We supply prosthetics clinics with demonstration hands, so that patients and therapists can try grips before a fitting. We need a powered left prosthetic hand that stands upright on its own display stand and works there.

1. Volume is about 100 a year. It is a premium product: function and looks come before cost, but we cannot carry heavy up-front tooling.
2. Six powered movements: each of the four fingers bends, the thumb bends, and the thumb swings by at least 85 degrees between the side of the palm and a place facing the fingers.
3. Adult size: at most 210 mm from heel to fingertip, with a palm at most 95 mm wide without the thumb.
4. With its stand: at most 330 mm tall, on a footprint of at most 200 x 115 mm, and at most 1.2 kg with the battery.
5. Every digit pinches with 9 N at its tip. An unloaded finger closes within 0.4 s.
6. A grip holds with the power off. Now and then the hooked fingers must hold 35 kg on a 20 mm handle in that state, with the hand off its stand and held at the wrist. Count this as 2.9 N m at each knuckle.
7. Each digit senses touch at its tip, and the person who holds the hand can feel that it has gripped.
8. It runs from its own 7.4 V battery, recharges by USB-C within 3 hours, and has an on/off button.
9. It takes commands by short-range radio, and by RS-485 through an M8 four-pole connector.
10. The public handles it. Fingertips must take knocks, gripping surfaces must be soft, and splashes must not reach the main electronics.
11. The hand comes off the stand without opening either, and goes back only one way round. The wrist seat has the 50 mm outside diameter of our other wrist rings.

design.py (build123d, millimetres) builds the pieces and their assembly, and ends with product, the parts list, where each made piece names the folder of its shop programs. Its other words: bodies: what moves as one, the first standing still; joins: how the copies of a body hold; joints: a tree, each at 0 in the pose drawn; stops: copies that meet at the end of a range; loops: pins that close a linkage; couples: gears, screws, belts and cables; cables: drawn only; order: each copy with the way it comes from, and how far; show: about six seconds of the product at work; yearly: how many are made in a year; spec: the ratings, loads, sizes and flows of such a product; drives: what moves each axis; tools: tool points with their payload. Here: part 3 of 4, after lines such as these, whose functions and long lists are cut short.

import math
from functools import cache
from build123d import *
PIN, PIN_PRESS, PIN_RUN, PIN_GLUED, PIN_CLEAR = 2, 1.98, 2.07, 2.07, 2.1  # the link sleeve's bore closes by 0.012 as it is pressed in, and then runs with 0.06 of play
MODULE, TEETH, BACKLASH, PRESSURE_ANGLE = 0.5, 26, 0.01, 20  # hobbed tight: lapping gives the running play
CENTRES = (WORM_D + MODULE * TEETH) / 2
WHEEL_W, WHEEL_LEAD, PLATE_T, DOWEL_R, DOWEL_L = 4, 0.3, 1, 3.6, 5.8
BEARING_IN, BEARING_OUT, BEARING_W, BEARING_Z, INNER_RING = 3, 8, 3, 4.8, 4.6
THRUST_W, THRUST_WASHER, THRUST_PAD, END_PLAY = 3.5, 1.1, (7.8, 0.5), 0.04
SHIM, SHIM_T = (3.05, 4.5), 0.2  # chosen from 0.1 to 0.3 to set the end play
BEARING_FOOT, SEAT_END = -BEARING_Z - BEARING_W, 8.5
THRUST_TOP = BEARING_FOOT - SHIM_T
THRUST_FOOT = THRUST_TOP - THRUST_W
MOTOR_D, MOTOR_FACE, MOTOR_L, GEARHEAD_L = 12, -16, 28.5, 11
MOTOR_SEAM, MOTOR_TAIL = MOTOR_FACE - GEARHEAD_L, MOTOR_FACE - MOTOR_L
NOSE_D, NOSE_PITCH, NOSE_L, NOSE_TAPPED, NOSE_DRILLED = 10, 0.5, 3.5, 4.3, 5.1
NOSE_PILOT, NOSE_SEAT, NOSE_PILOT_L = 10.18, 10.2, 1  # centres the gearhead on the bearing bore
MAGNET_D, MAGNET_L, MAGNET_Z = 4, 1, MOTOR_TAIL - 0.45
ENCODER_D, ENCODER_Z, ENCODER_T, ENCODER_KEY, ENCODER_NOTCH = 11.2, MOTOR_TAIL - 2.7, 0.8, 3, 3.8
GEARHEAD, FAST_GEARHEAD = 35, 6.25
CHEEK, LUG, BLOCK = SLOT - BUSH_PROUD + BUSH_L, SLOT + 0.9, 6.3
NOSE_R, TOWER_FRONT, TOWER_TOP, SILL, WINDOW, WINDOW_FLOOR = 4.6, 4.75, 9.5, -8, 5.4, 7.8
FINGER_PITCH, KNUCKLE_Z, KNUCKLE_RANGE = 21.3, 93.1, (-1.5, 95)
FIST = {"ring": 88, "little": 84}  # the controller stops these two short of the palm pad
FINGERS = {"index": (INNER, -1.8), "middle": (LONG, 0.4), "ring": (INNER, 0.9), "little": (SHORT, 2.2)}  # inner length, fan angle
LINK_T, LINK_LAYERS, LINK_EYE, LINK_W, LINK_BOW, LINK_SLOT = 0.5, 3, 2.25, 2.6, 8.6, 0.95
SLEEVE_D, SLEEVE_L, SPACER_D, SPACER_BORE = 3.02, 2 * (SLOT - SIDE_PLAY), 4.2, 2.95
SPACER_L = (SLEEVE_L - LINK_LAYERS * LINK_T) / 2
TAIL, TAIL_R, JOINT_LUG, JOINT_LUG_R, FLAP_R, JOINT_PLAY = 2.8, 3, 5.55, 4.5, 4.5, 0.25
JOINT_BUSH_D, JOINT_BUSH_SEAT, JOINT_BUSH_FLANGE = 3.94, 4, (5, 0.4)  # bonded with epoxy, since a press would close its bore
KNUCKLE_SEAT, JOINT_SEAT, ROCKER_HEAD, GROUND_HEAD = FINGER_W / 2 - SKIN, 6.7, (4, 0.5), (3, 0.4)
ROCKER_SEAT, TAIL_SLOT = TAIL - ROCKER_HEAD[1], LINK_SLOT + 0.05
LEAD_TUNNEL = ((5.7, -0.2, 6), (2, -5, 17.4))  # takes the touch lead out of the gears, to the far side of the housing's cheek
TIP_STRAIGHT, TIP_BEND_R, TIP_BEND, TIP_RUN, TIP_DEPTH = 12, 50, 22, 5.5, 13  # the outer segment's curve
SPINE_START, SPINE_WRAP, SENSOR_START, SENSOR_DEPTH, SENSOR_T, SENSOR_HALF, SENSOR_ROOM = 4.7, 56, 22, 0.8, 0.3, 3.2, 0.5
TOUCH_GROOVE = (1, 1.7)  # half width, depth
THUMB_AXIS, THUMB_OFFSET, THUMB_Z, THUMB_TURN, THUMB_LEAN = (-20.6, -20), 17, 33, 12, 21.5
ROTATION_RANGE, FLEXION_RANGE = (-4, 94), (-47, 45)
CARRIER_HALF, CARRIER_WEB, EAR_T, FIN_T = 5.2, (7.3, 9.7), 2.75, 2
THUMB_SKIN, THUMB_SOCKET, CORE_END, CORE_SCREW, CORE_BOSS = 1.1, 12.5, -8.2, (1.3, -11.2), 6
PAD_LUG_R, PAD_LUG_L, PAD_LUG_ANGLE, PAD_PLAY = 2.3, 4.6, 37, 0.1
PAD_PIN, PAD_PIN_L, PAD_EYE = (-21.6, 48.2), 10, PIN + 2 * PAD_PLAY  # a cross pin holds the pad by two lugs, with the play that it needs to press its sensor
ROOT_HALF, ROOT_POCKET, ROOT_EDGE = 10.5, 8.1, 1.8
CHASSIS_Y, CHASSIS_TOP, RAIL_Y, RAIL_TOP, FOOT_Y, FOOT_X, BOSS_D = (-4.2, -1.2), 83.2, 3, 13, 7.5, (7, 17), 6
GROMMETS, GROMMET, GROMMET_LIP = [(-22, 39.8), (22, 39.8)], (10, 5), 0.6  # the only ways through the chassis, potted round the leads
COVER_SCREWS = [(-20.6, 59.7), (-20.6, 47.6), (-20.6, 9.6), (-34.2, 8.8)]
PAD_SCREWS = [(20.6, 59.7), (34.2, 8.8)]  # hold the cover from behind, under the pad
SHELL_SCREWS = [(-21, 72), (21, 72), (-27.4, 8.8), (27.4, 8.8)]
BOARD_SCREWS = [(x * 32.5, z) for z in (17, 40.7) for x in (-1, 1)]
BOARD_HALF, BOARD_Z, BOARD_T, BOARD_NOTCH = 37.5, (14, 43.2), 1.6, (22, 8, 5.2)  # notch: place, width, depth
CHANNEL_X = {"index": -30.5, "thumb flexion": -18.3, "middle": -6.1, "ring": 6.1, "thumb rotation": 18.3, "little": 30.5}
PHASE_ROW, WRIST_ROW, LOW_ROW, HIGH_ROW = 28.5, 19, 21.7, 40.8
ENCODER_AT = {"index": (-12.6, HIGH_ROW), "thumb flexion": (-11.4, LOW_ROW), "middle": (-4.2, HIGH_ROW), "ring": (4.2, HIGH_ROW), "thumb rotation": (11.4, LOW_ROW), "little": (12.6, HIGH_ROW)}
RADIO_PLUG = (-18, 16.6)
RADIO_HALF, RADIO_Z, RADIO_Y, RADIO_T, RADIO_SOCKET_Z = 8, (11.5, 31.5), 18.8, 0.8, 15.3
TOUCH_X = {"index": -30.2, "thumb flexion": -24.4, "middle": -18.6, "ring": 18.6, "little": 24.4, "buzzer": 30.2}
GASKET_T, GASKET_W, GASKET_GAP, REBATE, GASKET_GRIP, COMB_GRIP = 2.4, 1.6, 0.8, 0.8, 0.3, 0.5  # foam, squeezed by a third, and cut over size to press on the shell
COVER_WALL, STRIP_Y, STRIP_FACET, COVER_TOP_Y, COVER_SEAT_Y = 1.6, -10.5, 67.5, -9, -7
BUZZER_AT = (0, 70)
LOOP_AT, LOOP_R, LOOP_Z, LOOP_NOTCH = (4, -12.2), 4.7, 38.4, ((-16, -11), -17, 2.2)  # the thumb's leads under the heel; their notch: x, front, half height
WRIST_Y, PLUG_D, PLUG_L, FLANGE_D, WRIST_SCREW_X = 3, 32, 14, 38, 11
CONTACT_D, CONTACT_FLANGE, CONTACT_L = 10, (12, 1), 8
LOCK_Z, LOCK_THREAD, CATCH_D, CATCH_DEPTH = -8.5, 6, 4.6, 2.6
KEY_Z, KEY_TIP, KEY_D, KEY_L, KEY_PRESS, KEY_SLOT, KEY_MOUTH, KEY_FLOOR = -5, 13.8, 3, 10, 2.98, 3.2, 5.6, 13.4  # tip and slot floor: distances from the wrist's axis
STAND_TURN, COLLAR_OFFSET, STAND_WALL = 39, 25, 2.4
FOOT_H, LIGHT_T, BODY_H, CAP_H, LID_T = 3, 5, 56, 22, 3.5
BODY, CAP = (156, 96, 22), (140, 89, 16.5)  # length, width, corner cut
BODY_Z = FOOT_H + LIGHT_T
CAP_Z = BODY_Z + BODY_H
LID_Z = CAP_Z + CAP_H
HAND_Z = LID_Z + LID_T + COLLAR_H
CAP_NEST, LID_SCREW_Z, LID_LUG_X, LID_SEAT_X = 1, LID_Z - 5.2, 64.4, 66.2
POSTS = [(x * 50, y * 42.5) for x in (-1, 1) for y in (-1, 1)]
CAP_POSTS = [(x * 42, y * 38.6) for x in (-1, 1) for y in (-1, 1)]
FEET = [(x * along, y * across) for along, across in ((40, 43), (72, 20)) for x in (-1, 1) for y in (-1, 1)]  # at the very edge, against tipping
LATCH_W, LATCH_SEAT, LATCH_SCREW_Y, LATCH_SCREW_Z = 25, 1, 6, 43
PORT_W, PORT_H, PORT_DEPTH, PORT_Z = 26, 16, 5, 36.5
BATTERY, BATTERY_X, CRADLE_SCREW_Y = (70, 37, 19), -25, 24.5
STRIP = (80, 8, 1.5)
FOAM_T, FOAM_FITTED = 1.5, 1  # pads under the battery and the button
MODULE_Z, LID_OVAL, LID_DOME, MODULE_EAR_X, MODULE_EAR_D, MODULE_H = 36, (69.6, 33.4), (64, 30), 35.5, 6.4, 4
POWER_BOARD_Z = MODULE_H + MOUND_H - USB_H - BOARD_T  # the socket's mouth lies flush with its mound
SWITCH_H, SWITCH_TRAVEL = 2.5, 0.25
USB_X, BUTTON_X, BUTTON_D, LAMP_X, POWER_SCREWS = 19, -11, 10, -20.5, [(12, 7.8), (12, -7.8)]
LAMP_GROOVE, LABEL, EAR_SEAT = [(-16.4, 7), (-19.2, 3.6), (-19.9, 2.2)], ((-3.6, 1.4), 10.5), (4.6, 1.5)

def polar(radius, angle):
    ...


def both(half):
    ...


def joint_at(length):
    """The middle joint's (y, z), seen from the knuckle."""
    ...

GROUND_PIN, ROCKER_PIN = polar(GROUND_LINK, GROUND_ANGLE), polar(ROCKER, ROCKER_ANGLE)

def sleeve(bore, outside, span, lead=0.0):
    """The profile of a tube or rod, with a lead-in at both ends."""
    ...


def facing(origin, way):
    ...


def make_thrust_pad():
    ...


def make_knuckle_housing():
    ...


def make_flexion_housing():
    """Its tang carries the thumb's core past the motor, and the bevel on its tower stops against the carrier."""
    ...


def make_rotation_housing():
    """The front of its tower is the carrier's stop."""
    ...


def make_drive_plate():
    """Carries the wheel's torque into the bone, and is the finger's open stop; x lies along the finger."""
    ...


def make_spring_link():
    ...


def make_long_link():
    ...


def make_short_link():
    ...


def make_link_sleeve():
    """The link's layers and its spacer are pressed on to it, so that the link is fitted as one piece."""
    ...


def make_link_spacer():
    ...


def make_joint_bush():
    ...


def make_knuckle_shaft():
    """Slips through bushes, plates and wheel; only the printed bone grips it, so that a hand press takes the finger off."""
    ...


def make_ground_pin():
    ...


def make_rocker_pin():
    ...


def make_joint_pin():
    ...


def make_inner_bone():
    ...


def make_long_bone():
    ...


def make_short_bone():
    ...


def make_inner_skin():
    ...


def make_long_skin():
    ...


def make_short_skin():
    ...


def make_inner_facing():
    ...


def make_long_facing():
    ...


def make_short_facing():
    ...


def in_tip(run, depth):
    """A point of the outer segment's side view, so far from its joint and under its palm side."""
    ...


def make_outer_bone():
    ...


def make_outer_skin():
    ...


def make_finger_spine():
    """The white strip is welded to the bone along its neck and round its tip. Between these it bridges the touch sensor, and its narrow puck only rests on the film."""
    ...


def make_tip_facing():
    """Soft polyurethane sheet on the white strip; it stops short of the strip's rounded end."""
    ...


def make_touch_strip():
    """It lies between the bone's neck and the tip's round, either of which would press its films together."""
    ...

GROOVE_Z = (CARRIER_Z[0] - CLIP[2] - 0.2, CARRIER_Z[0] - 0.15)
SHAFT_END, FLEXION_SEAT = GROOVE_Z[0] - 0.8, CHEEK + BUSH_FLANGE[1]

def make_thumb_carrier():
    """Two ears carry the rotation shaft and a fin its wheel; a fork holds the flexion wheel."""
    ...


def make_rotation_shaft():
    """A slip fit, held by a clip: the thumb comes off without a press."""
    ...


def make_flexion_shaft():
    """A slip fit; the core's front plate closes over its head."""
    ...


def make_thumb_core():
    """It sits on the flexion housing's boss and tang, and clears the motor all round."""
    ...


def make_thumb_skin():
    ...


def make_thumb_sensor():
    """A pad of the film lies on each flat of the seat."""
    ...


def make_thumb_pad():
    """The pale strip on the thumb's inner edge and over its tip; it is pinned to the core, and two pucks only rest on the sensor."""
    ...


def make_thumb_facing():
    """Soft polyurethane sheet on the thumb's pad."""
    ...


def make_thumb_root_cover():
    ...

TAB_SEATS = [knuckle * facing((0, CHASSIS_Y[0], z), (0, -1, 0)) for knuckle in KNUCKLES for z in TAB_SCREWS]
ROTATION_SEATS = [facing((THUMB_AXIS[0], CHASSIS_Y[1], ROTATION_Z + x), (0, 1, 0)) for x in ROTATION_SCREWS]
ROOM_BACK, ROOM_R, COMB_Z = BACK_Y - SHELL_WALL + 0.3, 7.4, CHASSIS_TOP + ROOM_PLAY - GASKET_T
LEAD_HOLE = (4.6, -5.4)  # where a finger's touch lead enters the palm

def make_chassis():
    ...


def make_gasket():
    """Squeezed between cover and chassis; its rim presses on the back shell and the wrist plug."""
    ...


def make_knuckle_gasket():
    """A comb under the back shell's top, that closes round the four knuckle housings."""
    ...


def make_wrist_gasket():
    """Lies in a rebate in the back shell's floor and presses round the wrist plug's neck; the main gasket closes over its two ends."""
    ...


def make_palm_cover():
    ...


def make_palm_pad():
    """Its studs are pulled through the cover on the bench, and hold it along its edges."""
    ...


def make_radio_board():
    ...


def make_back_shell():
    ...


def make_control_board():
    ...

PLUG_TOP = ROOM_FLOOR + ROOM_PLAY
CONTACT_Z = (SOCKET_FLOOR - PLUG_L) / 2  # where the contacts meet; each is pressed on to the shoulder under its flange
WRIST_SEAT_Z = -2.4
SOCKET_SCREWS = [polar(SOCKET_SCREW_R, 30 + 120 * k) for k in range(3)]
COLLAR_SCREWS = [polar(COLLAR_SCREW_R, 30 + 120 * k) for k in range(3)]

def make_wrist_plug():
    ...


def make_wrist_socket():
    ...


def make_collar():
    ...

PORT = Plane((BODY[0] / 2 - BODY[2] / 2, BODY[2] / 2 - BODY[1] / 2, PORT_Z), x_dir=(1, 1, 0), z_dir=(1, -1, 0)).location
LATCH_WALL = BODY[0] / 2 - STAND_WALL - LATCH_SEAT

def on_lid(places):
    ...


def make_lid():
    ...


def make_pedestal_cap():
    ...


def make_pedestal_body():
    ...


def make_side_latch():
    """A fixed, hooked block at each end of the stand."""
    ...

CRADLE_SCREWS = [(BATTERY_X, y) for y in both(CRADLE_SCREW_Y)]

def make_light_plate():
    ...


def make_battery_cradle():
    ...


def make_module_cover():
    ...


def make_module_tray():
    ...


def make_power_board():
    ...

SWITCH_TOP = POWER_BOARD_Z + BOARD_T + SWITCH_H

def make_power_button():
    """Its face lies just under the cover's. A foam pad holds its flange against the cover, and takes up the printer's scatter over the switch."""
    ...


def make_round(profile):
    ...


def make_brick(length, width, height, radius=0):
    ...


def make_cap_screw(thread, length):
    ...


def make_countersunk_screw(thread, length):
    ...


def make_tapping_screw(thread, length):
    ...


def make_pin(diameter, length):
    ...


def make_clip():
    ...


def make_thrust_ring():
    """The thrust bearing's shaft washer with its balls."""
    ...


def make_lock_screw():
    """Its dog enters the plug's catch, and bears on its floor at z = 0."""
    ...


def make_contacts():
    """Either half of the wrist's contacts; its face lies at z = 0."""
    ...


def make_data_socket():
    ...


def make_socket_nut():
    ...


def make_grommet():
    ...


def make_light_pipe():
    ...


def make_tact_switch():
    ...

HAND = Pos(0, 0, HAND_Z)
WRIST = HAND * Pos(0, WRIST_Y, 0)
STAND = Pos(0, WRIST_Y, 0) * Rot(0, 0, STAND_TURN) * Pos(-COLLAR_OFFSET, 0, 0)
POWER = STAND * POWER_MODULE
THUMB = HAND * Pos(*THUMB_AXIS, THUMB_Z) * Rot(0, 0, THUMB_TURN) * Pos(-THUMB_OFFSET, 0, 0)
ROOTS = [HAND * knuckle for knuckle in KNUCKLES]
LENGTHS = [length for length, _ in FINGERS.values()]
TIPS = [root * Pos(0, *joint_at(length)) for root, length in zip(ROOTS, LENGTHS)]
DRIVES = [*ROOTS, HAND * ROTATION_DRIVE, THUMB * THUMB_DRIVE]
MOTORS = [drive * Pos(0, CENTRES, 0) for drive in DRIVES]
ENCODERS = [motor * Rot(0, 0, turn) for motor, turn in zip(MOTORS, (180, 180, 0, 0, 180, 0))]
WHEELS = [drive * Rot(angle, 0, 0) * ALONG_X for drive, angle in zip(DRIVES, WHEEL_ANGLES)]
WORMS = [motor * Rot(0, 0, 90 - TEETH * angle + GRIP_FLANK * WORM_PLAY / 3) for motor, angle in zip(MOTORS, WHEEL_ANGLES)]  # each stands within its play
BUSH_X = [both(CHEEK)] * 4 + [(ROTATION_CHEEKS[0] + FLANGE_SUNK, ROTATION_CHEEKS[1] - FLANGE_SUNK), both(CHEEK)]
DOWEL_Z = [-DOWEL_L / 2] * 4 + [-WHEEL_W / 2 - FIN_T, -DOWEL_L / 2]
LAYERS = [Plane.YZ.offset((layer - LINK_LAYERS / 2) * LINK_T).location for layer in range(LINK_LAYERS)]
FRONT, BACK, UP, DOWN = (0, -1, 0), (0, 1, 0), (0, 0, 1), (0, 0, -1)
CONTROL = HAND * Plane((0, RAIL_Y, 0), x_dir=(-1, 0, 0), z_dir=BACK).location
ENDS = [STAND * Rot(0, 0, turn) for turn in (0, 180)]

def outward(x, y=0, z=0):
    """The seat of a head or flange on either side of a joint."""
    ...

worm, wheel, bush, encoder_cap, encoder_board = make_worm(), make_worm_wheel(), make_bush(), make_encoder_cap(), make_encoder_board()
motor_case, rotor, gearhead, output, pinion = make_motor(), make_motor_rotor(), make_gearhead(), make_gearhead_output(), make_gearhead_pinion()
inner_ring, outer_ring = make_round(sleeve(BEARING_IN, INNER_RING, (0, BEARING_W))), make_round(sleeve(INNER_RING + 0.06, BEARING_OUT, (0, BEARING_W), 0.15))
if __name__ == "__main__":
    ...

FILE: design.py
    thrust_ring, thrust_washer, thrust_pad = make_thrust_ring(), make_round(sleeve(BEARING_IN + 0.2, BEARING_OUT, (0, THRUST_WASHER), 0.15)), make_thrust_pad()
    magnet, shim = make_round(sleeve(0, MAGNET_D, (0, MAGNET_L), 0.15)), make_round(sleeve(*SHIM, (0, SHIM_T)))
    knuckle_housing, plate, spacer, spring_link, long_link, short_link = make_knuckle_housing(), make_drive_plate(), make_link_spacer(), make_spring_link(), make_long_link(), make_short_link()
    spine, touch_strip, latch, grommet, link_sleeve, joint_bush = make_finger_spine(), make_touch_strip(), make_side_latch(), make_grommet(), make_link_sleeve(), make_joint_bush()
    dowel, shaft, ground_pin, rocker_pin, joint_pin = make_pin(PIN, DOWEL_L), make_knuckle_shaft(), make_ground_pin(), make_rocker_pin(), make_joint_pin()
    palm_screw, board_screw, wrist_screw = make_cap_screw(3, 8), make_cap_screw(2, 6), make_cap_screw(4, 12)
    housing_screw, long_housing_screw = make_countersunk_screw(2.5, 6), make_countersunk_screw(2.5, 8)
    stand_screw, plate_screw, small_screw, collar_screw = make_tapping_screw(2.9, 9.5), make_tapping_screw(2.9, 13), make_tapping_screw(2.2, 6.5), make_tapping_screw(2.2, 11)
    foot, light_strip = make_round([(0, 0), (5, 0), (4.2, -FOOT_H), (0, -FOOT_H)]), make_brick(*STRIP)
    slow = MOTORS[:4] + MOTORS[5:]
    assembly = Compound(children=[
        HAND * make_chassis(),  # Chassis-1
        HAND * make_back_shell(),  # Back shell-1
        HAND * make_palm_cover(),  # Palm cover-1
        HAND * make_palm_pad(),  # Palm pad-1
        HAND * Plane.XZ.offset(-CHASSIS_Y[0] - (GASKET_T + REBATE - GASKET_GAP) / 2).location * make_gasket(),  # Gasket-1
        HAND * Pos(0, 0, COMB_Z) * make_knuckle_gasket(),  # Knuckle gasket-1
        HAND * Pos(0, 0, PLUG_TOP - GASKET_T) * make_wrist_gasket(),  # Wrist gasket-1
        *[HAND * Pos(x, 0, z) * grommet for x, z in GROMMETS],  # Grommet
        CONTROL * make_control_board(),  # Control board-1
        HAND * Plane.XZ.offset(-RADIO_Y).location * make_radio_board(),  # Radio board-1
        HAND * facing((BUZZER_AT[0], CHASSIS_Y[0], BUZZER_AT[1]), FRONT) * make_round(sleeve(0, 10, (0, 3), 0.3)),  # Vibration motor-1
        *[root * knuckle_housing for root in ROOTS],  # Knuckle housing
        DRIVES[4] * make_rotation_housing(),  # Rotation housing-1
        DRIVES[5] * make_flexion_housing(),  # Flexion housing-1
        *[place * motor_case for place in MOTORS],  # Motor
        *[place * rotor for place in MOTORS],  # Motor rotor
        *[place * gearhead for place in slow],  # Gearhead
        *[place * output for place in WORMS[:4] + WORMS[5:]],  # Gearhead output
        *[place * pinion for place in slow],  # Gearhead pinion
        MOTORS[4] * gearhead,  # Fast gearhead-1
        WORMS[4] * output,  # Fast gearhead output-1
        MOTORS[4] * pinion,  # Fast gearhead pinion-1
        *[place * worm for place in WORMS],  # Worm
        *[place * wheel for place in WHEELS],  # Worm wheel
        *[motor * Pos(0, 0, z) * inner_ring for motor in MOTORS for z in (BEARING_FOOT, BEARING_Z)],  # Bearing inner ring
        *[motor * Pos(0, 0, z) * outer_ring for motor in MOTORS for z in (BEARING_FOOT, BEARING_Z)],  # Bearing outer ring
        *[motor * thrust_ring for motor in MOTORS],  # Thrust bearing ring
        *[motor * Pos(0, 0, THRUST_FOOT) * thrust_washer for motor in MOTORS],  # Thrust bearing washer
        *[motor * Pos(0, 0, THRUST_TOP) * shim for motor in MOTORS],  # Bearing shim
        *[motor * Pos(0, 0, SEAT_END - THRUST_PAD[1]) * thrust_pad for motor in MOTORS],  # Thrust pad
        *[drive * outward(x) * bush for drive, places in zip(DRIVES, BUSH_X) for x in places],  # Bush
        *[place * Pos(x, 0, z) * dowel for place, z in zip(WHEELS, DOWEL_Z) for x in both(DOWEL_R)],  # Wheel dowel

        *[motor * Pos(0, 0, MAGNET_Z - MAGNET_L) * magnet for motor in MOTORS],  # Encoder magnet
        *[place * encoder_cap for place in ENCODERS],  # Encoder cap
        *[place * Pos(0, 0, ENCODER_Z - ENCODER_T) * encoder_board for place in ENCODERS],  # Encoder board
        *[place * Pos(0, 0, z) * plate for place in WHEELS[:4] for z in (-WHEEL_W / 2 - PLATE_T, WHEEL_W / 2)],  # Drive plate
        *[root * outward(KNUCKLE_SEAT) * shaft for root in ROOTS],  # Knuckle shaft
        *[ROOTS[k] * make_inner_bone() for k in (0, 2)],  # Inner bone
        *[ROOTS[k] * make_inner_skin() for k in (0, 2)],  # Inner skin
        *[ROOTS[k] * make_inner_facing() for k in (0, 2)],  # Inner facing
        *[ROOTS[k] * layer * spring_link for k in (0, 2) for layer in LAYERS],  # Spring link
        ROOTS[1] * make_long_bone(),  # Long bone-1
        ROOTS[1] * make_long_skin(),  # Long skin-1
        ROOTS[1] * make_long_facing(),  # Long facing-1
        *[ROOTS[1] * layer * long_link for layer in LAYERS],  # Long link
        ROOTS[3] * make_short_bone(),  # Short bone-1
        ROOTS[3] * make_short_skin(),  # Short skin-1
        ROOTS[3] * make_short_facing(),  # Short facing-1
        *[ROOTS[3] * layer * short_link for layer in LAYERS],  # Short link
        *[root * outward(SLEEVE_L / 2 - SPACER_L, *GROUND_PIN) * link_sleeve for root in ROOTS],  # Link sleeve
        *[root * outward(SPACER_L - SLEEVE_L / 2, *GROUND_PIN) * spacer for root in ROOTS],  # Link spacer
        *[root * outward(LUG, *GROUND_PIN) * ground_pin for root in ROOTS],  # Ground pin
        *[tip * outward(ROCKER_SEAT, *ROCKER_PIN) * rocker_pin for tip in TIPS],  # Rocker pin
        *[tip * outward(JOINT_SEAT) * joint_pin for tip in TIPS],  # Joint pin
        *[tip * outward(x) * joint_bush for tip in TIPS for x in both(JOINT_LUG - JOINT_BUSH_FLANGE[1])],  # Joint bush
        *[tip * make_outer_bone() for tip in TIPS],  # Outer bone
        *[tip * make_outer_skin() for tip in TIPS],  # Outer skin
        *[tip * touch_strip for tip in TIPS],  # Touch strip
        *[tip * spine for tip in TIPS],  # Finger spine
        *[tip * make_tip_facing() for tip in TIPS],  # Tip facing
        THUMB * make_thumb_carrier(),  # Thumb carrier-1
        THUMB * Pos(THUMB_OFFSET, 0, 0) * make_rotation_shaft(),  # Rotation shaft-1
        THUMB * Pos(THUMB_OFFSET, 0, GROOVE_Z[0]) * make_clip(),  # Shaft clip-1
        DRIVES[5] * outward(FLEXION_SEAT) * make_flexion_shaft(),  # Flexion shaft-1
        THUMB * make_thumb_core(),  # Thumb core-1
        THUMB * make_thumb_skin(),  # Thumb skin-1
        THUMB * make_thumb_sensor(),  # Thumb sensor-1
        THUMB * make_thumb_pad(),  # Thumb pad-1
        THUMB * make_thumb_facing(),  # Thumb facing-1
        THUMB * facing((PAD_PIN[0], -PAD_PIN_L / 2, PAD_PIN[1]), BACK) * make_pin(PIN, PAD_PIN_L),  # Pad pin-1
        THUMB * make_thumb_root_cover(),  # Thumb root cover-1
        DRIVES[5] * facing((-ROOT_HALF, *CORE_SCREW), (-1, 0, 0)) * make_countersunk_screw(2.5, 12),  # Thumb screw-1
        *[HAND * seat * housing_screw for seat in TAB_SEATS],  # Housing screw
        *[HAND * seat * long_housing_screw for seat in ROTATION_SEATS],  # Long housing screw
        *[HAND * facing((x, COVER_SEAT_Y, z), FRONT) * palm_screw for x, z in COVER_SCREWS],  # Palm screw
        *[HAND * facing((x, RAIL_Y + 2, z), BACK) * palm_screw for x, z in SHELL_SCREWS],  # Palm screw
        *[HAND * facing((x, RAIL_Y, z), BACK) * plate_screw for x, z in PAD_SCREWS],  # Cover screw
        *[HAND * facing((x, RAIL_Y + BOARD_T, z), BACK) * board_screw for x, z in BOARD_SCREWS],  # Board screw
        WRIST * make_wrist_plug(),  # Wrist plug-1
        WRIST * facing((0, 0, CONTACT_Z), UP) * make_contacts(),  # Wrist contacts-1
        WRIST * facing((0, 0, CONTACT_Z), DOWN) * make_contacts(),  # Socket contacts-1
        WRIST * make_wrist_socket(),  # Wrist socket-1
        WRIST * facing((0, -KEY_TIP, KEY_Z), FRONT) * make_pin(KEY_D, KEY_L),  # Wrist key-1
        WRIST * facing((0, PLUG_D / 2 - CATCH_DEPTH, LOCK_Z), BACK) * make_lock_screw(),  # Lock screw-1
        WRIST * make_collar(),  # Collar-1
        *[WRIST * facing((x, 0, WRIST_SEAT_Z), DOWN) * wrist_screw for x in both(WRIST_SCREW_X)],  # Wrist screw
        *[STAND * facing((x, y, LID_Z - 2), DOWN) * wrist_screw for x, y in on_lid(SOCKET_SCREWS)],  # Wrist screw
        *[STAND * facing((x, y, LID_Z - 2), DOWN) * collar_screw for x, y in on_lid(COLLAR_SCREWS)],  # Collar screw
        STAND * make_lid(),  # Lid-1
        STAND * make_pedestal_cap(),  # Pedestal cap-1
        STAND * make_pedestal_body(),  # Pedestal body-1
        *[end * Pos(BODY[0] / 2, 0, 0) * latch for end in ENDS],  # Side latch
        STAND * Pos(0, 0, FOOT_H) * make_light_plate(),  # Light plate-1
        *[STAND * Pos(x, y, FOOT_H) * foot for x, y in FEET],  # Foot
        *[STAND * Pos(0, y, BODY_Z) * light_strip for y in both(38)],  # Light strip
        STAND * Pos(BATTERY_X, 0, BODY_Z) * make_brick(40, 25, FOAM_T),  # Battery pad-1
        STAND * Pos(BATTERY_X, 0, BODY_Z + FOAM_FITTED) * make_brick(*BATTERY, 1),  # Battery-1
        STAND * Pos(BATTERY_X, 0, BODY_Z) * make_battery_cradle(),  # Battery cradle-1
        STAND * PORT * Pos(0, 0, -PORT_DEPTH) * make_data_socket(),  # Data socket-1
        STAND * PORT * Pos(0, 0, -PORT_DEPTH - 6) * make_socket_nut(),  # Socket nut-1
        POWER * make_module_tray(),  # Module tray-1
        POWER * Pos(0, 0, POWER_BOARD_Z) * make_power_board(),  # Power board-1
        POWER * Pos(BUTTON_X, 0, POWER_BOARD_Z + BOARD_T) * make_tact_switch(),  # Tact switch-1
        POWER * Pos(BUTTON_X, 0, SWITCH_TOP) * make_round(sleeve(0, 2.2, (-1.2, 0))),  # Switch plunger-1
        POWER * Pos(BUTTON_X, 0, 0) * make_power_button(),  # Power button-1
        POWER * Pos(BUTTON_X, 0, SWITCH_TOP + FOAM_FITTED) * make_round(sleeve(0, 4, (-FOAM_T, 0))),  # Button pad-1
        POWER * make_module_cover(),  # Module cover-1
        POWER * Pos(LAMP_X, 0, MODULE_H) * make_light_pipe(),  # Light pipe-1
        *[POWER * Pos(x, y, POWER_BOARD_Z + BOARD_T) * small_screw for x, y in POWER_SCREWS],  # Module screw
        *[POWER * Pos(x, 0, EAR_SEAT[1]) * small_screw for x in both(MODULE_EAR_X)],  # Module screw
        *[end * facing((LID_SEAT_X, 0, LID_SCREW_Z), (1, 0, 0)) * stand_screw for end in ENDS],  # Stand screw
        *[end * facing((LATCH_WALL, y, LATCH_SCREW_Z), (-1, 0, 0)) * stand_screw for end in ENDS for y in both(LATCH_SCREW_Y)],  # Stand screw
        *[STAND * facing((x, y, CAP_Z - STAND_WALL - CAP_NEST), DOWN) * stand_screw for x, y in CAP_POSTS],  # Stand screw
        *[STAND * facing((x, y, FOOT_H), DOWN) * plate_screw for x, y in POSTS + CRADLE_SCREWS],  # Plate screw
    ])


# ---------------------------------------------------------------- product


def at(place, *point):
    return [round(v, 4) for v in (place * Pos(*point)).position]


def way(place, *vector):
    return [round(v, 6) for v in ((place * Pos(*vector)).position - place.position).normalized()]


def copies(name, *numbers):
    return [f"{name}-{number}" for number in numbers]


def made(material, finish, **names):
    return {name.replace("_", " "): {"folder": name.lower(), "material": material, "finish": finish, **more} for name, more in names.items()}


def tapped(d, pitch, start, end, male=False):
    return {"male": male, "d": d, "pitch": pitch, "from": list(start), "to": list(end)}


def put(names, place=None, vector=UP, travel=20, **more):
    names = [names] if isinstance(names, str) else names
    return {"put": names, "from": way(place, *vector), "travel": travel, **more} if place else {"put": names}


def aside(names, place, *shift):
    return {name: [round(v, 3) for v in (place * Pos(*shift)).position - place.position] for name in names}


def cast(name):
    return {"put": [name], "in_place": "poured"}


def group(name, *steps):
    return {"group": name, "steps": list(steps)}


def lead(d, finish, *stretches):
    """A cable through stretches of (body, place, points)."""
    stops = [(body, Vector(at(place, *point))) for body, place, *points in stretches for point in points]
    ways = [(stops[min(k + 1, len(stops) - 1)][1] - point).normalized() if k == 0 else (point - stops[k - 1][1]).normalized() if k == len(stops) - 1 else ((stops[k + 1][1] - point).normalized() + (point - stops[k - 1][1]).normalized()).normalized() for k, (_, point) in enumerate(stops)]
    return {"d": d, "finish": finish, "through": [[body, list(point), [round(v, 3) for v in toward]] for (body, point), toward in zip(stops, ways)]}


WHITE, BLUE, BLUE_RUBBER, BLACK = "#ecebe8 plastic", "#7cc6e0 plastic", "#7cc6e0 rubber", "#26262a plastic"
AXES = [*FINGERS, "thumb rotation", "thumb flexion"]
KINDS = [("Inner", "Spring", 1), ("Long", "Long", 1), ("Inner", "Spring", 2), ("Short", "Short", 1)]
BONES, SKINS, FACINGS = ([f"{kind} {piece}-{n}" for kind, _, n in KINDS] for piece in ("bone", "skin", "facing"))
LINKS = [copies(f"{kind} link", *range(LINK_LAYERS * (n - 1) + 1, LINK_LAYERS * n + 1)) for _, kind, n in KINDS]
HOUSINGS = [*copies("Knuckle housing", 1, 2, 3, 4), "Rotation housing-1", "Flexion housing-1"]
SHAFTS = [*copies("Knuckle shaft", 1, 2, 3, 4), "Rotation shaft-1", "Flexion shaft-1"]
UNITS = [[f"{name}{part}-{n}" for part in ("", " output", " pinion")] for name, n in (*(("Gearhead", n) for n in (1, 2, 3, 4)), ("Fast gearhead", 1), ("Gearhead", 5))]
GEARHEADS = [GEARHEAD] * 4 + [FAST_GEARHEAD, GEARHEAD]
FOOT_COPIES = copies("Foot", *range(1, len(FEET) + 1))
MOUNTS = ["palm"] * 5 + ["thumb"]
SIDE, OTHER_SIDE = (1, 0, 0), (-1, 0, 0)
GEARHEAD_THREADS = [tapped(NOSE_D, NOSE_PITCH, (0, 0, MOTOR_FACE + NOSE_PILOT_L), (0, 0, MOTOR_FACE + NOSE_L), True), tapped(6, 0.5, (0, 0, MOTOR_SEAM), (0, 0, MOTOR_SEAM + 3))]
MOTOR_NAME = "slotted brushless motor 12 mm, 7.4 V 8 W, 50000 rpm"

# The motor gives 1.3 mN m an ampere: 2 A rated, and 5 A for the 0.2 s of a grip, through a gearhead of 81% (90% in one stage) and a worm of 42%.
# The thumb's bending drive is held to 3.5 A, since its bone is PETG.
# The worm's lead of 4.8 degrees locks it, so a grip holds with the current off. Worms and pins are greased; machine threads get threadlocker.
RATINGS = {GEARHEAD: {"rated": 0.8, "peak": 2.01, "speed": 330}, FAST_GEARHEAD: {"rated": 0.16, "peak": 0.4, "speed": 1848}}

pieces = {
    **made("aluminium 7075-T6", "aluminium", Chassis={}),
    **made("aluminium 7075-T6", "#ecebe8 paint", Knuckle_housing={}, Rotation_housing={}, Flexion_housing={}, Thumb_carrier={}),
    **made("aluminium 6061-T6", "#ecebe8 paint", Wrist_plug={}),
    **made("aluminium 6061-T6", "aluminium", Wrist_socket={}),
    # Worm and wheel are both hardened, and run in grease. With one tooth bearing across its 2 mm hollow, the flanks see 1040 MPa at the rated torque, 1640 in a grip and 1960 at rest under the hooked load; bronze would not bear that
    **made("stainless steel 420", "stainless steel", Worm={}),
    **made("case-hardening steel 16MnCr5", "nickel", Worm_wheel={}),
    **made("phosphor bronze", "bronze", Bush={}, Joint_bush={}, Link_sleeve={}, Thrust_pad={}, Rocker_pin={}),
    **made("stainless steel 303", "stainless steel", Knuckle_shaft={}, Joint_pin={}, Ground_pin={}, Rotation_shaft={}, Flexion_shaft={}),
    **made("stainless steel 304", "stainless steel", Drive_plate={}),
    **made("stainless spring steel 301", "#ecebe8 paint", Spring_link={}, Long_link={}, Short_link={}),
    **made("acetal (POM)", WHITE, Link_spacer={}),
    **made("TPU", WHITE, Outer_bone={}, Finger_spine={}),
    # Printed; in PETG their middle lugs would come close to their strength at half the hooked load
    **made("aluminium AlSi10Mg", "#ecebe8 paint", Inner_bone={}, Long_bone={}, Short_bone={}),
    **made("PETG", WHITE, Thumb_core={}, Thumb_pad={}, Palm_cover={}),
    **made("PETG", BLUE, Back_shell={}, Thumb_root_cover={}),
    **made("PETG", WHITE, Collar={}, Lid={}, Pedestal_cap={}, Pedestal_body={}, Side_latch={}, Battery_cradle={}),
    **made("PETG", BLACK, Encoder_cap={}, Module_cover={}, Module_tray={}, Power_button={}),
    # The skins are a two-part silicone, injected cold round primed bones; it cures at room temperature, which the bones bear
    **made("silicone", BLUE_RUBBER, Inner_skin={}, Long_skin={}, Short_skin={}, Outer_skin={}, Thumb_skin={}, Palm_pad={}),
    # Cut from 0.8 mm polyurethane sheet, 60 Shore A, which takes glue as silicone doesn't
    **made("TPU", "#ecebe8 rubber", Inner_facing={}, Long_facing={}, Short_facing={}, Tip_facing={}, Thumb_facing={}),
    **made("foam", "grey rubber", Gasket={}, Knuckle_gasket={}, Wrist_gasket={}),
    **made("acrylic", "#d8f6fb plastic", Light_plate={}),
    **made("FR4", "green", Control_board={}, Radio_board={}, Encoder_board={}, Power_board={}),
    "Motor": {"bought": MOTOR_NAME, "finish": "steel", "grams": 10.5, "threads": [tapped(6, 0.5, (0, 0, MOTOR_SEAM), (0, 0, MOTOR_SEAM + 2.5), True)]},
    "Motor rotor": {"bought": MOTOR_NAME, "finish": "steel", "grams": 0.4},
    # The gearheads are ordered with their piloted M10 x 0.5 nose and a 3 mm D socket for their output, and the encoder magnets are magnetised across
    **{name + part: {"bought": f"planetary gearbox 12 mm, {ratio}:1", "finish": "steel", "grams": grams, **({} if part else {"threads": GEARHEAD_THREADS})}
       for name, ratio in (("Gearhead", GEARHEAD), ("Fast gearhead", FAST_GEARHEAD)) for part, grams in (("", 8), (" output", 0.4), (" pinion", 0.13))},
    **{f"Bearing {ring} ring": {"bought": "sealed stainless ball bearing SMR83-2RS 3x8x3", "finish": "stainless steel", "grams": grams} for ring, grams in (("inner", 0.2), ("outer", 0.45))},
    **{f"Thrust bearing {part}": {"bought": "thrust ball bearing F3-8M 3x8x3.5", "finish": "steel", "grams": grams} for part, grams in (("ring", 0.55), ("washer", 0.35))},
    "Wheel dowel": {"bought": "needle roller 2 x 5.8 (DIN 5402, length +0 -0.2)", "finish": "steel", "grams": 0.14},
    **{name: {"bought": standard} for name, standard in {
        "Encoder magnet": "MAGNET 4x1", "Wrist key": "ISO2338 3x10", "Pad pin": "ISO2338 2x10", "Cover screw": "TAPPING 2.9x13", "Shaft clip": "DIN6799 1.9",
        "Thumb screw": "ISO10642 M2.5x12", "Housing screw": "ISO10642 M2.5x6", "Long housing screw": "ISO10642 M2.5x8", "Board screw": "ISO4762 M2x6",
        "Wrist screw": "ISO4762 M4x12", "Collar screw": "TAPPING 2.2x11", "Module screw": "TAPPING 2.2x6.5", "Stand screw": "TAPPING 2.9x9.5", "Plate screw": "TAPPING 2.9x13", "Foot": "FOOT 10x3", "Socket nut": "ISO4035 M8x1"}.items()},
    "Palm screw": {"bought": "ISO4762 M3x8", "finish": "blackened steel"},
    "Bearing shim": {"bought": "shim ring 3 x 4.5 x 0.2", "finish": "steel", "grams": 0.014},
    "Touch strip": {"bought": "force-sensing resistor strip, 6.4 mm wide", "finish": "#d9c9a0 plastic", "material": "PET", "grams": 0.2},
    "Thumb sensor": {"bought": "force-sensing resistor strip, 6.4 mm wide, with two pads", "finish": "#d9c9a0 plastic", "material": "PET", "grams": 0.1},
    "Grommet": {"bought": "oval grommet 10 x 5 for a 3 mm panel", "finish": "black rubber", "material": "rubber EPDM", "grams": 0.1},
    "Vibration motor": {"bought": "coin vibration motor 10 x 3, 3 V 0.2 W", "finish": "steel", "grams": 1.2},
    "Wrist contacts": {"bought": "flanged coaxial contact plug, 4 poles, 7 A", "finish": "brass", "grams": 2},
    "Socket contacts": {"bought": "flanged coaxial spring-pin socket, 4 poles, 7 A", "finish": "brass", "grams": 2},
    "Lock screw": {"bought": "dog-point set screw M6 x 12 (ISO 4028)", "finish": "stainless steel", "grams": 1.9, "threads": [tapped(LOCK_THREAD, 1, (0, 0, 3.6), (0, 0, 12), True)]},
    "Data socket": {"bought": "M8 panel socket, 4 poles", "finish": "nickel", "grams": 5, "threads": [tapped(8, 1, (0, 0, 0), (0, 0, -9), True)]},
    "Battery": {"bought": "lithium-ion pack 7.4 V 2.2 Ah with protection, balancer and 100k thermistor", "finish": "#2a4fa0 plastic", "grams": 98},
    **{name: {"bought": f"self-adhesive foam pad {size}", "finish": "grey rubber", "material": "foam", "grams": grams} for name, size, grams in (("Battery pad", "40 x 25 x 1.5", 0.2), ("Button pad", "4 x 1.5", 0.01))},
    "Light pipe": {"bought": "ribbed press-in light pipe 2.8 x 4.5", "finish": "clear", "material": "PC", "grams": 0.04},
    "Light strip": {"bought": "cyan LED strip 7.4 V 0.3 W", "finish": "#9ff0ff plastic", "grams": 1.5},
    **{name: {"bought": "tactile switch 4.2 x 3.2 x 2.5, 4 N, 12 V 50 mA", "finish": finish, "grams": 0.05} for name, finish in (("Tact switch", "steel"), ("Switch plunger", BLACK))},
}

bodies = {
    "palm": ["Chassis-1"],
    "button": ["Power button-1", "Button pad-1", "Switch plunger-1"],
    "thumb carrier": ["Thumb carrier-1", "Shaft clip-1", *SHAFTS[4:], *copies("Worm wheel", 5, 6), *copies("Wheel dowel", 9, 10, 11, 12)],
    "thumb": [HOUSINGS[5], UNITS[5][0], "Motor-6", *copies("Bush", 11, 12), *copies("Bearing outer ring", 11, 12), "Thrust bearing washer-6", "Thrust pad-6", "Encoder cap-6", "Encoder board-6", "Thumb core-1", "Thumb skin-1", "Thumb sensor-1", "Thumb pad-1", "Thumb facing-1", "Pad pin-1", "Thumb root cover-1", "Thumb screw-1"],
}
joints, stops, loops, couples, drives, joins, order, cables = [], [], [], [], [], [], [], []

# Each range starts at a stop of metal on metal. The controller counts rotor turns from it and stores the counts as the supply falls; the locked worms keep them true, so a hand that wakes holds on.
# If it wakes without a whole record, it finds the stops anew at its first opening.
for k, name in enumerate(FINGERS):
    n, root, tip = k + 1, ROOTS[k], TIPS[k]
    plates, dowels, across = copies("Drive plate", 2 * n - 1, 2 * n), copies("Wheel dowel", 2 * n - 1, 2 * n), way(root, *SIDE)
    bushes, link_sleeve = copies("Joint bush", 2 * n - 1, 2 * n), f"Link sleeve-{n}"
    bodies[f"{name} inner"] = [BONES[k], SKINS[k], FACINGS[k], SHAFTS[k], f"Worm wheel-{n}", *plates, *dowels, *bushes]
    bodies[f"{name} outer"] = [f"{piece}-{n}" for piece in ("Outer bone", "Outer skin", "Touch strip", "Finger spine", "Tip facing", "Joint pin", "Rocker pin")]
    bodies[f"{name} link"] = [*LINKS[k], link_sleeve, f"Link spacer-{n}"]
    joints += [
        {"name": name, "type": "hinge", "on": "palm", "moves": f"{name} inner", "at": at(root, 0, 0, 0), "axis": across, "range": [KNUCKLE_RANGE[0], FIST.get(name, KNUCKLE_RANGE[1])]},
        {"name": f"{name} middle joint", "type": "hinge", "on": f"{name} inner", "moves": f"{name} outer", "at": at(tip, 0, 0, 0), "axis": across},
        {"name": f"{name} link", "type": "hinge", "on": "palm", "moves": f"{name} link", "at": at(root, 0, *GROUND_PIN), "axis": across}]
    stops.append({"joint": name, "at": KNUCKLE_RANGE[0], "between": [plates[0], HOUSINGS[k]]})
    loops.append({"between": [f"{name} link", f"{name} outer"], "at": at(tip, 0, *ROCKER_PIN), "axis": across})
    joins += [
        [SKINS[k], BONES[k], "overmould"], [f"Outer skin-{n}", f"Outer bone-{n}", "overmould"], [f"Touch strip-{n}", f"Outer bone-{n}", "glue"], [f"Finger spine-{n}", f"Outer bone-{n}", "weld"],
        [f"Tip facing-{n}", f"Finger spine-{n}", "glue"], [FACINGS[k], BONES[k], "glue"],
        [f"Joint pin-{n}", f"Outer bone-{n}", "snap"], [f"Rocker pin-{n}", f"Outer bone-{n}", "snap"], [f"Ground pin-{n}", HOUSINGS[k], "press"],
        [SHAFTS[k], BONES[k], "press"], *[[copy, link_sleeve, "press"] for copy in (*LINKS[k], f"Link spacer-{n}")],
        *[[copy, BONES[k], "glue"] for copy in (*plates, *bushes)], *[[dowel, plate, "press"] for dowel in dowels for plate in plates]]

joints += [
    {"name": AXES[4], "type": "hinge", "on": "palm", "moves": "thumb carrier", "at": at(DRIVES[4], 0, 0, 0), "axis": list(UP), "range": list(ROTATION_RANGE)},
    {"name": AXES[5], "type": "hinge", "on": "thumb carrier", "moves": "thumb", "at": at(THUMB, 0, 0, 0), "axis": way(THUMB, *BACK), "range": list(FLEXION_RANGE)},
    # The range is the switch's; the button first sinks 0.7 mm into its foam pad
    {"name": "power button", "type": "slide", "on": "palm", "moves": "button", "at": at(POWER, BUTTON_X, 0, SWITCH_TOP), "axis": way(POWER, *DOWN), "range": [0, SWITCH_TRAVEL], "holds_by": ["Tact switch-1", "Switch plunger-1"]}]
stops += [
    *[{"joint": AXES[k], "at": start, "between": ["Thumb carrier-1", HOUSINGS[k]]} for k, (start, _) in ((4, ROTATION_RANGE), (5, FLEXION_RANGE))],
    {"joint": "power button", "at": 0, "between": ["Power button-1", "Module cover-1"]}, {"joint": "power button", "at": SWITCH_TRAVEL, "between": ["Switch plunger-1", "Tact switch-1"]}]

for k, name in enumerate(AXES):
    n, motor, (_, output_shaft, sun) = k + 1, MOTORS[k], UNITS[k]
    case, motor_rotor = f"Motor-{n}", f"Motor rotor-{n}"
    pair = lambda piece: copies(piece, 2 * n - 1, 2 * n)
    inner, outer = pair("Bearing inner ring"), pair("Bearing outer ring")
    thrust = [f"Thrust bearing {part}-{n}" for part in ("ring", "washer")]
    bodies[f"{name} worm"] = [f"Worm-{n}", output_shaft, *inner, f"Bearing shim-{n}", thrust[0]]
    bodies[f"{name} rotor"] = [motor_rotor, sun, f"Encoder magnet-{n}"]
    joints += [{"name": f"{name} {part}", "type": "hinge", "on": MOUNTS[k], "moves": f"{name} {part}", "at": at(motor, 0, 0, 0), "axis": way(motor, *UP)} for part in ("worm", "rotor")]
    couples += [
        {"follows": f"{name} worm", "drive": name, "ratio": -TEETH, "between": [f"Worm-{n}", f"Worm wheel-{n}"]},
        {"follows": f"{name} rotor", "drive": f"{name} worm", "ratio": GEARHEADS[k], "between": [sun, output_shaft], "unit": True}]
    drives.append({"joint": name, "by": [case, motor_rotor], **RATINGS[GEARHEADS[k]], **({"peak": 1.41} if name == AXES[5] else {})})
    joins += [
        [motor_rotor, sun, "press"], [f"Encoder magnet-{n}", motor_rotor, "glue"], [f"Encoder cap-{n}", case, "glue"], [f"Encoder board-{n}", f"Encoder cap-{n}", "glue"], [f"Thrust pad-{n}", HOUSINGS[k], "glue"],
        *[[ring, f"Worm-{n}", "press"] for ring in (*inner, thrust[0])], *[[bush_copy, HOUSINGS[k], "press"] for bush_copy in pair("Bush")], *[[dowel, f"Worm wheel-{n}", "glue"] for dowel in pair("Wheel dowel")]]
    order += [
        group(f"worm {n}", put(f"Worm-{n}"), put([inner[0], outer[0]], motor, DOWN, 11), put(f"Bearing shim-{n}", motor, DOWN, 8), put(thrust, motor, DOWN, 8), put([inner[1], outer[1]], motor, UP, 5)),
        group(f"motor {n}", put([case, motor_rotor]), put(UNITS[k], motor, UP, 8), put(f"Encoder magnet-{n}", motor, DOWN, 8)),
        group(f"drive {n}", put(HOUSINGS[k]), put(pair("Bush")[0], DRIVES[k], OTHER_SIDE, 4), put(pair("Bush")[1], DRIVES[k], SIDE, 4),
              *[put(part, motor, DOWN, 45) for part in (f"Thrust pad-{n}", f"@worm {n}", f"@motor {n}")], *[put(f"Encoder {part}-{n}", motor, DOWN, 8) for part in ("cap", "board")])]

# The link is pushed up through the bone until its eye stands free for the rocker pin, and is held forward with the tip to let the wheel by
for k, length in enumerate(LENGTHS):
    n, root, link = k + 1, ROOTS[k], bodies[f"{AXES[k]} link"]
    bushes, tip = copies("Joint bush", 2 * n - 1, 2 * n), [f"{piece}-{n}" for piece in ("Outer bone", "Outer skin", "Touch strip", "Finger spine", "Tip facing", "Rocker pin")]
    order += [
        group(f"wheel {n}", put(f"Worm wheel-{n}"), put(copies("Wheel dowel", 2 * n - 1, 2 * n), root, SIDE, 8), put(f"Drive plate-{2 * n - 1}", root, OTHER_SIDE, 3), put(f"Drive plate-{2 * n}", root, SIDE, 3)),
        group(f"link {n}", put(f"Link sleeve-{n}"), *[put(part, root, OTHER_SIDE, 5) for part in (*reversed(LINKS[k]), f"Link spacer-{n}")]),
        group(f"tip {n}", put(f"Outer bone-{n}"), put(f"Outer skin-{n}", root, BACK, 25), put(f"Touch strip-{n}", root, FRONT, 15), put(f"Finger spine-{n}", root, FRONT, 15), put(f"Tip facing-{n}", root, FRONT, 15)),
        group(f"finger {n}", put(BONES[k]), cast(SKINS[k]), put(bushes[0], root, OTHER_SIDE, 7), put(bushes[1], root, SIDE, 7), put(f"@link {n}", root, DOWN, length + 8), put(f"@tip {n}", root, UP, 20),
              put(f"Rocker pin-{n}", root, SIDE, 14, aside=aside([BONES[k], SKINS[k], *bushes], root, 0, -2.3, -11.5)), put(f"@wheel {n}", root, DOWN, 28, aside=aside(link + tip, root, 0, -1.5, 3.8)), put(f"Joint pin-{n}", root, SIDE, 18), put(FACINGS[k], root, FRONT, 15)),
        group(f"module {n}", put(f"@drive {n}"), put(f"@finger {n}", root, FRONT, 25), put(SHAFTS[k], root, SIDE, 20), put(f"Ground pin-{n}", root, SIDE, 15))]

joins += [
    ["Shaft clip-1", "Rotation shaft-1", "snap"], ["Wrist key-1", "Wrist socket-1", "press"], *[[copy, "Back shell-1", "glue"] for copy in ("Knuckle gasket-1", "Wrist gasket-1", "Radio board-1")],
    ["Thumb skin-1", "Thumb core-1", "overmould"], ["Thumb sensor-1", "Thumb core-1", "glue"], ["Pad pin-1", "Thumb core-1", "press"], ["Thumb facing-1", "Thumb pad-1", "glue"], *[[dowel, "Thumb carrier-1", "press"] for dowel in copies("Wheel dowel", 9, 10, 11, 12)],
    ["Palm pad-1", "Palm cover-1", "snap"], ["Vibration motor-1", "Chassis-1", "glue"], ["Wrist contacts-1", "Wrist plug-1", "glue"], ["Socket contacts-1", "Wrist socket-1", "glue"], ["Tact switch-1", "Power board-1", "solder"],
    *[[copy, "Chassis-1", "snap"] for copy in copies("Grommet", 1, 2)],
    *[[copy, "Light plate-1", "glue"] for copy in FOOT_COPIES + copies("Light strip", 1, 2) + ["Battery pad-1"]], ["Button pad-1", "Power button-1", "glue"], ["Light pipe-1", "Module cover-1", "press"]]

order += [
    group("carrier", put("Thumb carrier-1"), put("Worm wheel-6", THUMB, OTHER_SIDE, 15), put(copies("Wheel dowel", 11, 12), THUMB, FRONT, 9), put("Worm wheel-5", THUMB, SIDE, 15), put(copies("Wheel dowel", 9, 10), THUMB, DOWN, 20)),
    group("thumb tip", put("Thumb core-1"), cast("Thumb skin-1"), put("Thumb sensor-1", THUMB, SIDE, 10), put("Thumb pad-1", THUMB * Rot(0, -PAD_LUG_ANGLE, 0), SIDE, 14), put("Pad pin-1", THUMB, BACK, 15), put("Thumb facing-1", THUMB * Rot(0, -PAD_LUG_ANGLE, 0), SIDE, 14)),
    group("thumb", put("@drive 6"), put("@carrier", THUMB, SIDE, 18), put(SHAFTS[5], THUMB, FRONT, 15), put("@thumb tip", DRIVES[5], DOWN, 62), put("Thumb root cover-1", DRIVES[5], UP, 35), put("Thumb screw-1", THUMB, BACK, 14)),
    group("cover", put("Palm cover-1"), put("Palm pad-1", HAND, FRONT)),
    group("shell", put("Back shell-1"), put("Knuckle gasket-1", HAND, FRONT, 30), {"put": ["Wrist gasket-1"], "path": [[0, 0, 3], [0, -30, 0]]}, put("Radio board-1", HAND, FRONT, 32)),
    group("wrist", put("Wrist plug-1"), put("Wrist contacts-1", HAND, DOWN, 12)),
    group("hand", put("Chassis-1"), put(copies("Grommet", 1, 2), HAND, FRONT, 8), put("@drive 5", HAND, FRONT), put(copies("Long housing screw", 1, 2), HAND, BACK, 15), put("Control board-1", HAND, BACK), put(copies("Board screw", 1, 2, 3, 4), HAND, BACK),
          *[step for n in (1, 2, 3, 4) for step in (put(f"@module {n}", HAND, BACK, 30), put(copies("Housing screw", 2 * n - 1, 2 * n), HAND, FRONT, 10))],
          put("Vibration motor-1", HAND, FRONT), put("Gasket-1", HAND, FRONT, 30), put("@cover", HAND, FRONT, 30),
          put(copies("Palm screw", 1, 2, 3, 4), HAND, FRONT, 25), put(copies("Cover screw", 1, 2), HAND, BACK, 25), put("@thumb", HAND, (-0.2, -1, 0), 30), put(SHAFTS[4], HAND, UP, 32), put("Shaft clip-1", THUMB, FRONT, 8),
          put("@wrist", HAND, DOWN, 10), put(copies("Wrist screw", 1, 2), HAND, DOWN, 28), put("@shell", HAND, BACK, 35), put(copies("Palm screw", 5, 6, 7, 8), HAND, BACK, 25)),
    group("power board", put("Power board-1"), put(["Tact switch-1", "Switch plunger-1"], POWER, UP, 5)),
    group("power module", put("Module tray-1"), put("@power board", POWER, UP, 10), put(copies("Module screw", 1, 2), POWER, UP, 14)),
    group("module front", put("Module cover-1"), put("Light pipe-1", POWER, UP, 8), put("Power button-1", POWER, DOWN, 8), put("Button pad-1", POWER, DOWN, 8)),
    group("socket", put("Wrist socket-1"), put("Wrist key-1", HAND, FRONT), put("Socket contacts-1", STAND, UP, 25)),
    group("top", put("Lid-1"), put("@socket", STAND), put(copies("Wrist screw", 3, 4, 5), STAND, DOWN), put("Collar-1", STAND, UP, 22), put(copies("Collar screw", 1, 2, 3), STAND, DOWN)),
    group("pedestal", put("Pedestal body-1"), put("Side latch-1", ENDS[0], SIDE), put("Side latch-2", ENDS[1], SIDE), put(copies("Stand screw", 3, 4), ENDS[0], OTHER_SIDE, 12), put(copies("Stand screw", 5, 6), ENDS[1], OTHER_SIDE, 12),
          put("Data socket-1", STAND * PORT), put("Socket nut-1", STAND * PORT, DOWN, 8), put("Pedestal cap-1", STAND), put(copies("Stand screw", 7, 8, 9, 10), STAND, DOWN, 12),
          put("@power module", POWER), put("@module front", POWER, UP, 10), put(copies("Module screw", 3, 4), POWER, UP, 12)),
    put("Light plate-1"), put(FOOT_COPIES, STAND, DOWN, 5), put(copies("Light strip", 1, 2), STAND), put("Battery pad-1", STAND), put("Battery-1", STAND), put("Battery cradle-1", STAND, UP, 25), put(copies("Plate screw", 5, 6), STAND, DOWN, 15),
    put("@pedestal", STAND, UP, 30), put(copies("Plate screw", 1, 2, 3, 4), STAND, DOWN, 15), put("@top", STAND, UP, 15), put("Stand screw-1", ENDS[0], SIDE, 15), put("Stand screw-2", ENDS[1], SIDE, 15),
    put("@hand", HAND), put("Lock screw-1", HAND, BACK, 22)]

# Supply: the pack gives 7.4 V and up to 6 A. The power board fuses it at 7 A (the light again at 0.5 A), and its button cuts the hand and the light; it switches on over 8 ms, at 1.7 A.
# Rails: 7.4 V, 6 A through the wrist contacts to the control board's six bridges (5 A peak each, so the digits tighten one after another); 3.3 V, 0.25 A from its converter.
# The converter has 990 uF of its own behind a diode, which keep the controller and the encoders alive for 20 ms or more. The controller reads the 7.4 V rail:
# under 6.8 V at rest it buzzes, under 6.4 V it will only open the hand, and when the rail falls through 5 V it brakes the rotors (15 ms) and stores their counts in flash (0.5 ms).
# Each motor: a flat phase lead of three 0.25 mm2 cores (1.1 x 3.3) from its bridge's 6.5 A plug, and a five-core lead from its encoder to the controller's SSI bus.
# The controller reads two phase currents of each bridge (0.25 V an ampere, to 5.6 A), limits the winding's heat from them, and stops on the bridges' fault line.
# Each touch sensor: a two-core lead to an analogue input. Vibration motor: a two-core lead from a low-side switch.
# Commands: RS-485 from the data socket through the wrist contacts, or the radio, on a four-core lead with 3.3 V and its serial port. Light strips: 7.4 V, 0.08 A from the power board.
# The RS-485 pair and the USB-C data pair each pass a TVS array beside their socket.
PLUG_Y, PHASE_LEAD, ENCODER_LEAD, ENCODER_PLUG_Z = RAIL_Y + BOARD_T + 1.2, 1.1, 1.1, ENCODER_Z - ENCODER_T - 0.9
to_socket = lambda x, row, high=11.5: [(x, high, row + 3), (x, PLUG_Y + 2.2, row), (x, PLUG_Y, row)]
to_phase = lambda name: [(CHANNEL_X[name], PLUG_Y + 0.6, PHASE_ROW + 8), (CHANNEL_X[name], PLUG_Y, PHASE_ROW + 4)]
through = lambda x, z: [(x, CHASSIS_Y[0] - 2.6, z + 1), (x, sum(CHASSIS_Y) / 2, z), (x, RAIL_Y + BOARD_T, z)]
PHASE_START, ENCODER_START = [(-3.4, 0, MOTOR_TAIL - 0.7), (-6.4, 0, MOTOR_TAIL - 1.3)], [(-1, 0, ENCODER_PLUG_Z), (-4, 0, ENCODER_PLUG_Z)]
TOUCH_WAYS = {
    "index": [(-27.4, -6, 68), (-27.4, -6.6, 48), *through(-25.2, 40.4), (-27, 10.5, 35)],
    "middle": [(-6, -6, 68), (-13, -6.4, 48), (-16.8, -5.8, 43), (-18.6, -4.4, 40.6), (-18.6, RAIL_Y + BOARD_T, 40.4), (-17, 11.5, 35)],
    "ring": [(14.8, -6, 68), (15.5, -7.4, 48), *through(18.6, 40.4), (17, 11.5, 35)],
    "little": [(35, -6, 68), (27.5, -7.4, 50), *through(25.2, 40.4), (25, 11.5, 35)]}
# Beside the housing's cheek the touch lead lies in a loose turn, which draws in round the bush's flange as the finger closes
ALONG_NECK = [(0, *in_tip(SENSOR_START, SENSOR_DEPTH)), *[(0, *in_tip(run, (SENSOR_DEPTH + TOUCH_GROOVE[1]) / 2)) for run in (SENSOR_START - 2, TIP_STRAIGHT, SPINE_START)]]
ROUND_BUSH = [(LEAD_TUNNEL[0][0], *polar(4.7, angle)) for angle in (55, 5, -45, -90)]
for k, name in enumerate(FINGERS):
    z, (x, row) = joint_at(LENGTHS[k])[1], ENCODER_AT[name]
    cables += [
        lead(PHASE_LEAD, "red rubber", ("palm", ENCODERS[k], *PHASE_START, (-8, 0, MOTOR_TAIL - 4.6), (-6, 0, MOTOR_TAIL - 8.6)), ("palm", HAND, *to_phase(name))),
        lead(ENCODER_LEAD, "black rubber", ("palm", ENCODERS[k], *ENCODER_START, (-7, 3.4, ENCODER_PLUG_Z - 0.6)), ("palm", HAND, (x, 12.5, row), (x, PLUG_Y, row))),
        lead(0.7, "white rubber", (f"{name} outer", TIPS[k], *ALONG_NECK, (0, -4.1, 0), (0, -3.5, -4)), (f"{name} inner", ROOTS[k], (1.6, -5, z - 10), *reversed(LEAD_TUNNEL)),
             ("palm", ROOTS[k], *ROUND_BUSH, (5.6, -3.6, -6.2), (*LEAD_HOLE, SILL - 0.4), (*LEAD_HOLE, SILL - 5)), ("palm", HAND, *TOUCH_WAYS[name], *to_socket(TOUCH_X[name], LOW_ROW)))]


def from_thumb(d, start, beside, layer, rise, socket):
    """A lead runs along the thumb's core and across the flexion axis, where the phase lead's cores are parted, and is staked to the back of the carrier's web.
    Opposing winds up to 12 mm of it on to the upper ear. A hairpin under the palm cover, before the potted grommet, rolls to pay that out, and has 22 mm to give."""
    (x, y), z, r, back = LOOP_AT, LOOP_Z + rise, LOOP_R - layer, CARRIER_HALF + 0.6 + layer
    along_core = [(-7.05, CENTRES + beside, z) for z in (-41, -26, -16, -11.5)]
    on_carrier = [(along, back, z - THUMB_Z) for along in (CARRIER_WEB[0] + 1, THUMB_OFFSET - 0.5)]
    off_ear = [(THUMB_AXIS[0] + 1.5, THUMB_AXIS[1] + back), (x - 11, y - r + 0.5)]
    turn = [(x + u, y + v) for u, v in (polar(r, angle) for angle in (-90, -45, 0, 45, 90))]
    grommet_x, grommet_z = GROMMETS[0][0] + 0.6 - layer, GROMMETS[0][1] + rise
    return lead(d, "white rubber", ("thumb", DRIVES[5], *start, *along_core, (-6.9, 6.5, -6.8 + 0.4 * beside), (-6.9, 0.6 + beside / 2, 1 + beside)), ("thumb carrier", THUMB, *on_carrier),
                ("palm", HAND, *[(*place, z) for place in off_ear + turn], (grommet_x + 4, y + r + 1.2, grommet_z), (grommet_x, y + r + 4, grommet_z), (grommet_x, RAIL_Y + BOARD_T, grommet_z), *socket))


cables += [
    from_thumb(PHASE_LEAD, [(-3.4, CENTRES, MOTOR_TAIL - 0.7), (-6.2, CENTRES - 0.5, MOTOR_TAIL - 0.7)], -1.1, 0, 0, [(-20, 8, 39), *to_phase(AXES[5])]),
    from_thumb(ENCODER_LEAD, [(-1, CENTRES, ENCODER_PLUG_Z), (-3.8, CENTRES + 0.4, ENCODER_PLUG_Z), (-6.6, CENTRES + 1, ENCODER_Z + 0.6)], 1.2, 1.2, 0.2, [(-20, 11.5, 38), (-16, 13.5, 32), *to_socket(*ENCODER_AT[AXES[5]])]),
    from_thumb(0.6, [(0, -0.8, -47.9), (0, 4.2, -49.6), (-3, 6.6, -49.4), (-5.6, CENTRES - 1.8, ENCODER_Z - 0.8), (-7.3, CENTRES + 1.6, MOTOR_TAIL)], 2.2, 1.2, -0.9, [(-22.6, 11.5, 36), *to_socket(TOUCH_X[AXES[5]], LOW_ROW)]),
    # The radio's lead is long enough to be plugged in with the shell held off
    lead(1, "blue rubber", ("palm", HAND, (-1, RADIO_Y - RADIO_T - 1, RADIO_SOCKET_Z), (-7, 16.6, RADIO_SOCKET_Z), (-17, 15.4, RADIO_SOCKET_Z), (-30, 14, 15), (-33.5, 12.5, 18.5), (-29, 13, 20.5), (RADIO_PLUG[0] - 3.5, 11.6, RADIO_PLUG[1]), (RADIO_PLUG[0], PLUG_Y + 2.2, RADIO_PLUG[1]), (RADIO_PLUG[0], PLUG_Y, RADIO_PLUG[1]))),
    lead(PHASE_LEAD, "red rubber", ("palm", ENCODERS[4], *PHASE_START), ("palm", HAND, (23, -6.4, 38.4), (21, -2.7, 39.4), (20.6, 4.6, 40.4), (19, 8, 39.4), *to_phase(AXES[4]))),
    lead(ENCODER_LEAD, "black rubber", ("palm", ENCODERS[4], *ENCODER_START), ("palm", HAND, (27.5, -8.5, 37), (23.6, -5, 39.2), (23.4, 4.6, 39.4), (20, 12.5, 33), *to_socket(*ENCODER_AT[AXES[4]]))),
    lead(0.8, "blue rubber", ("palm", HAND, (BUZZER_AT[0], -5.5, BUZZER_AT[1] - 5), (3, -6.5, 57), (16, -8.8, 46), *through(22, 41), (27, 13, 35), *to_socket(TOUCH_X["buzzer"], LOW_ROW))),
    lead(1.2, "yellow rubber", ("palm", HAND, (0, WRIST_Y - 1.6, CONTACT_Z + CONTACT_L), (0, WRIST_Y - 1.6, 2), (0, 4.4, 9), (0, 5.6, WRIST_ROW - 3))),
    lead(2, "yellow rubber", ("palm", STAND, (COLLAR_OFFSET + 2.5, 0, HAND_Z + CONTACT_Z - CONTACT_L), (COLLAR_OFFSET + 4, -1, LID_Z - 22), (38, -8, 42)), ("palm", STAND * PORT, (0, 0, -24), (0, 0, -PORT_DEPTH - 9)))]
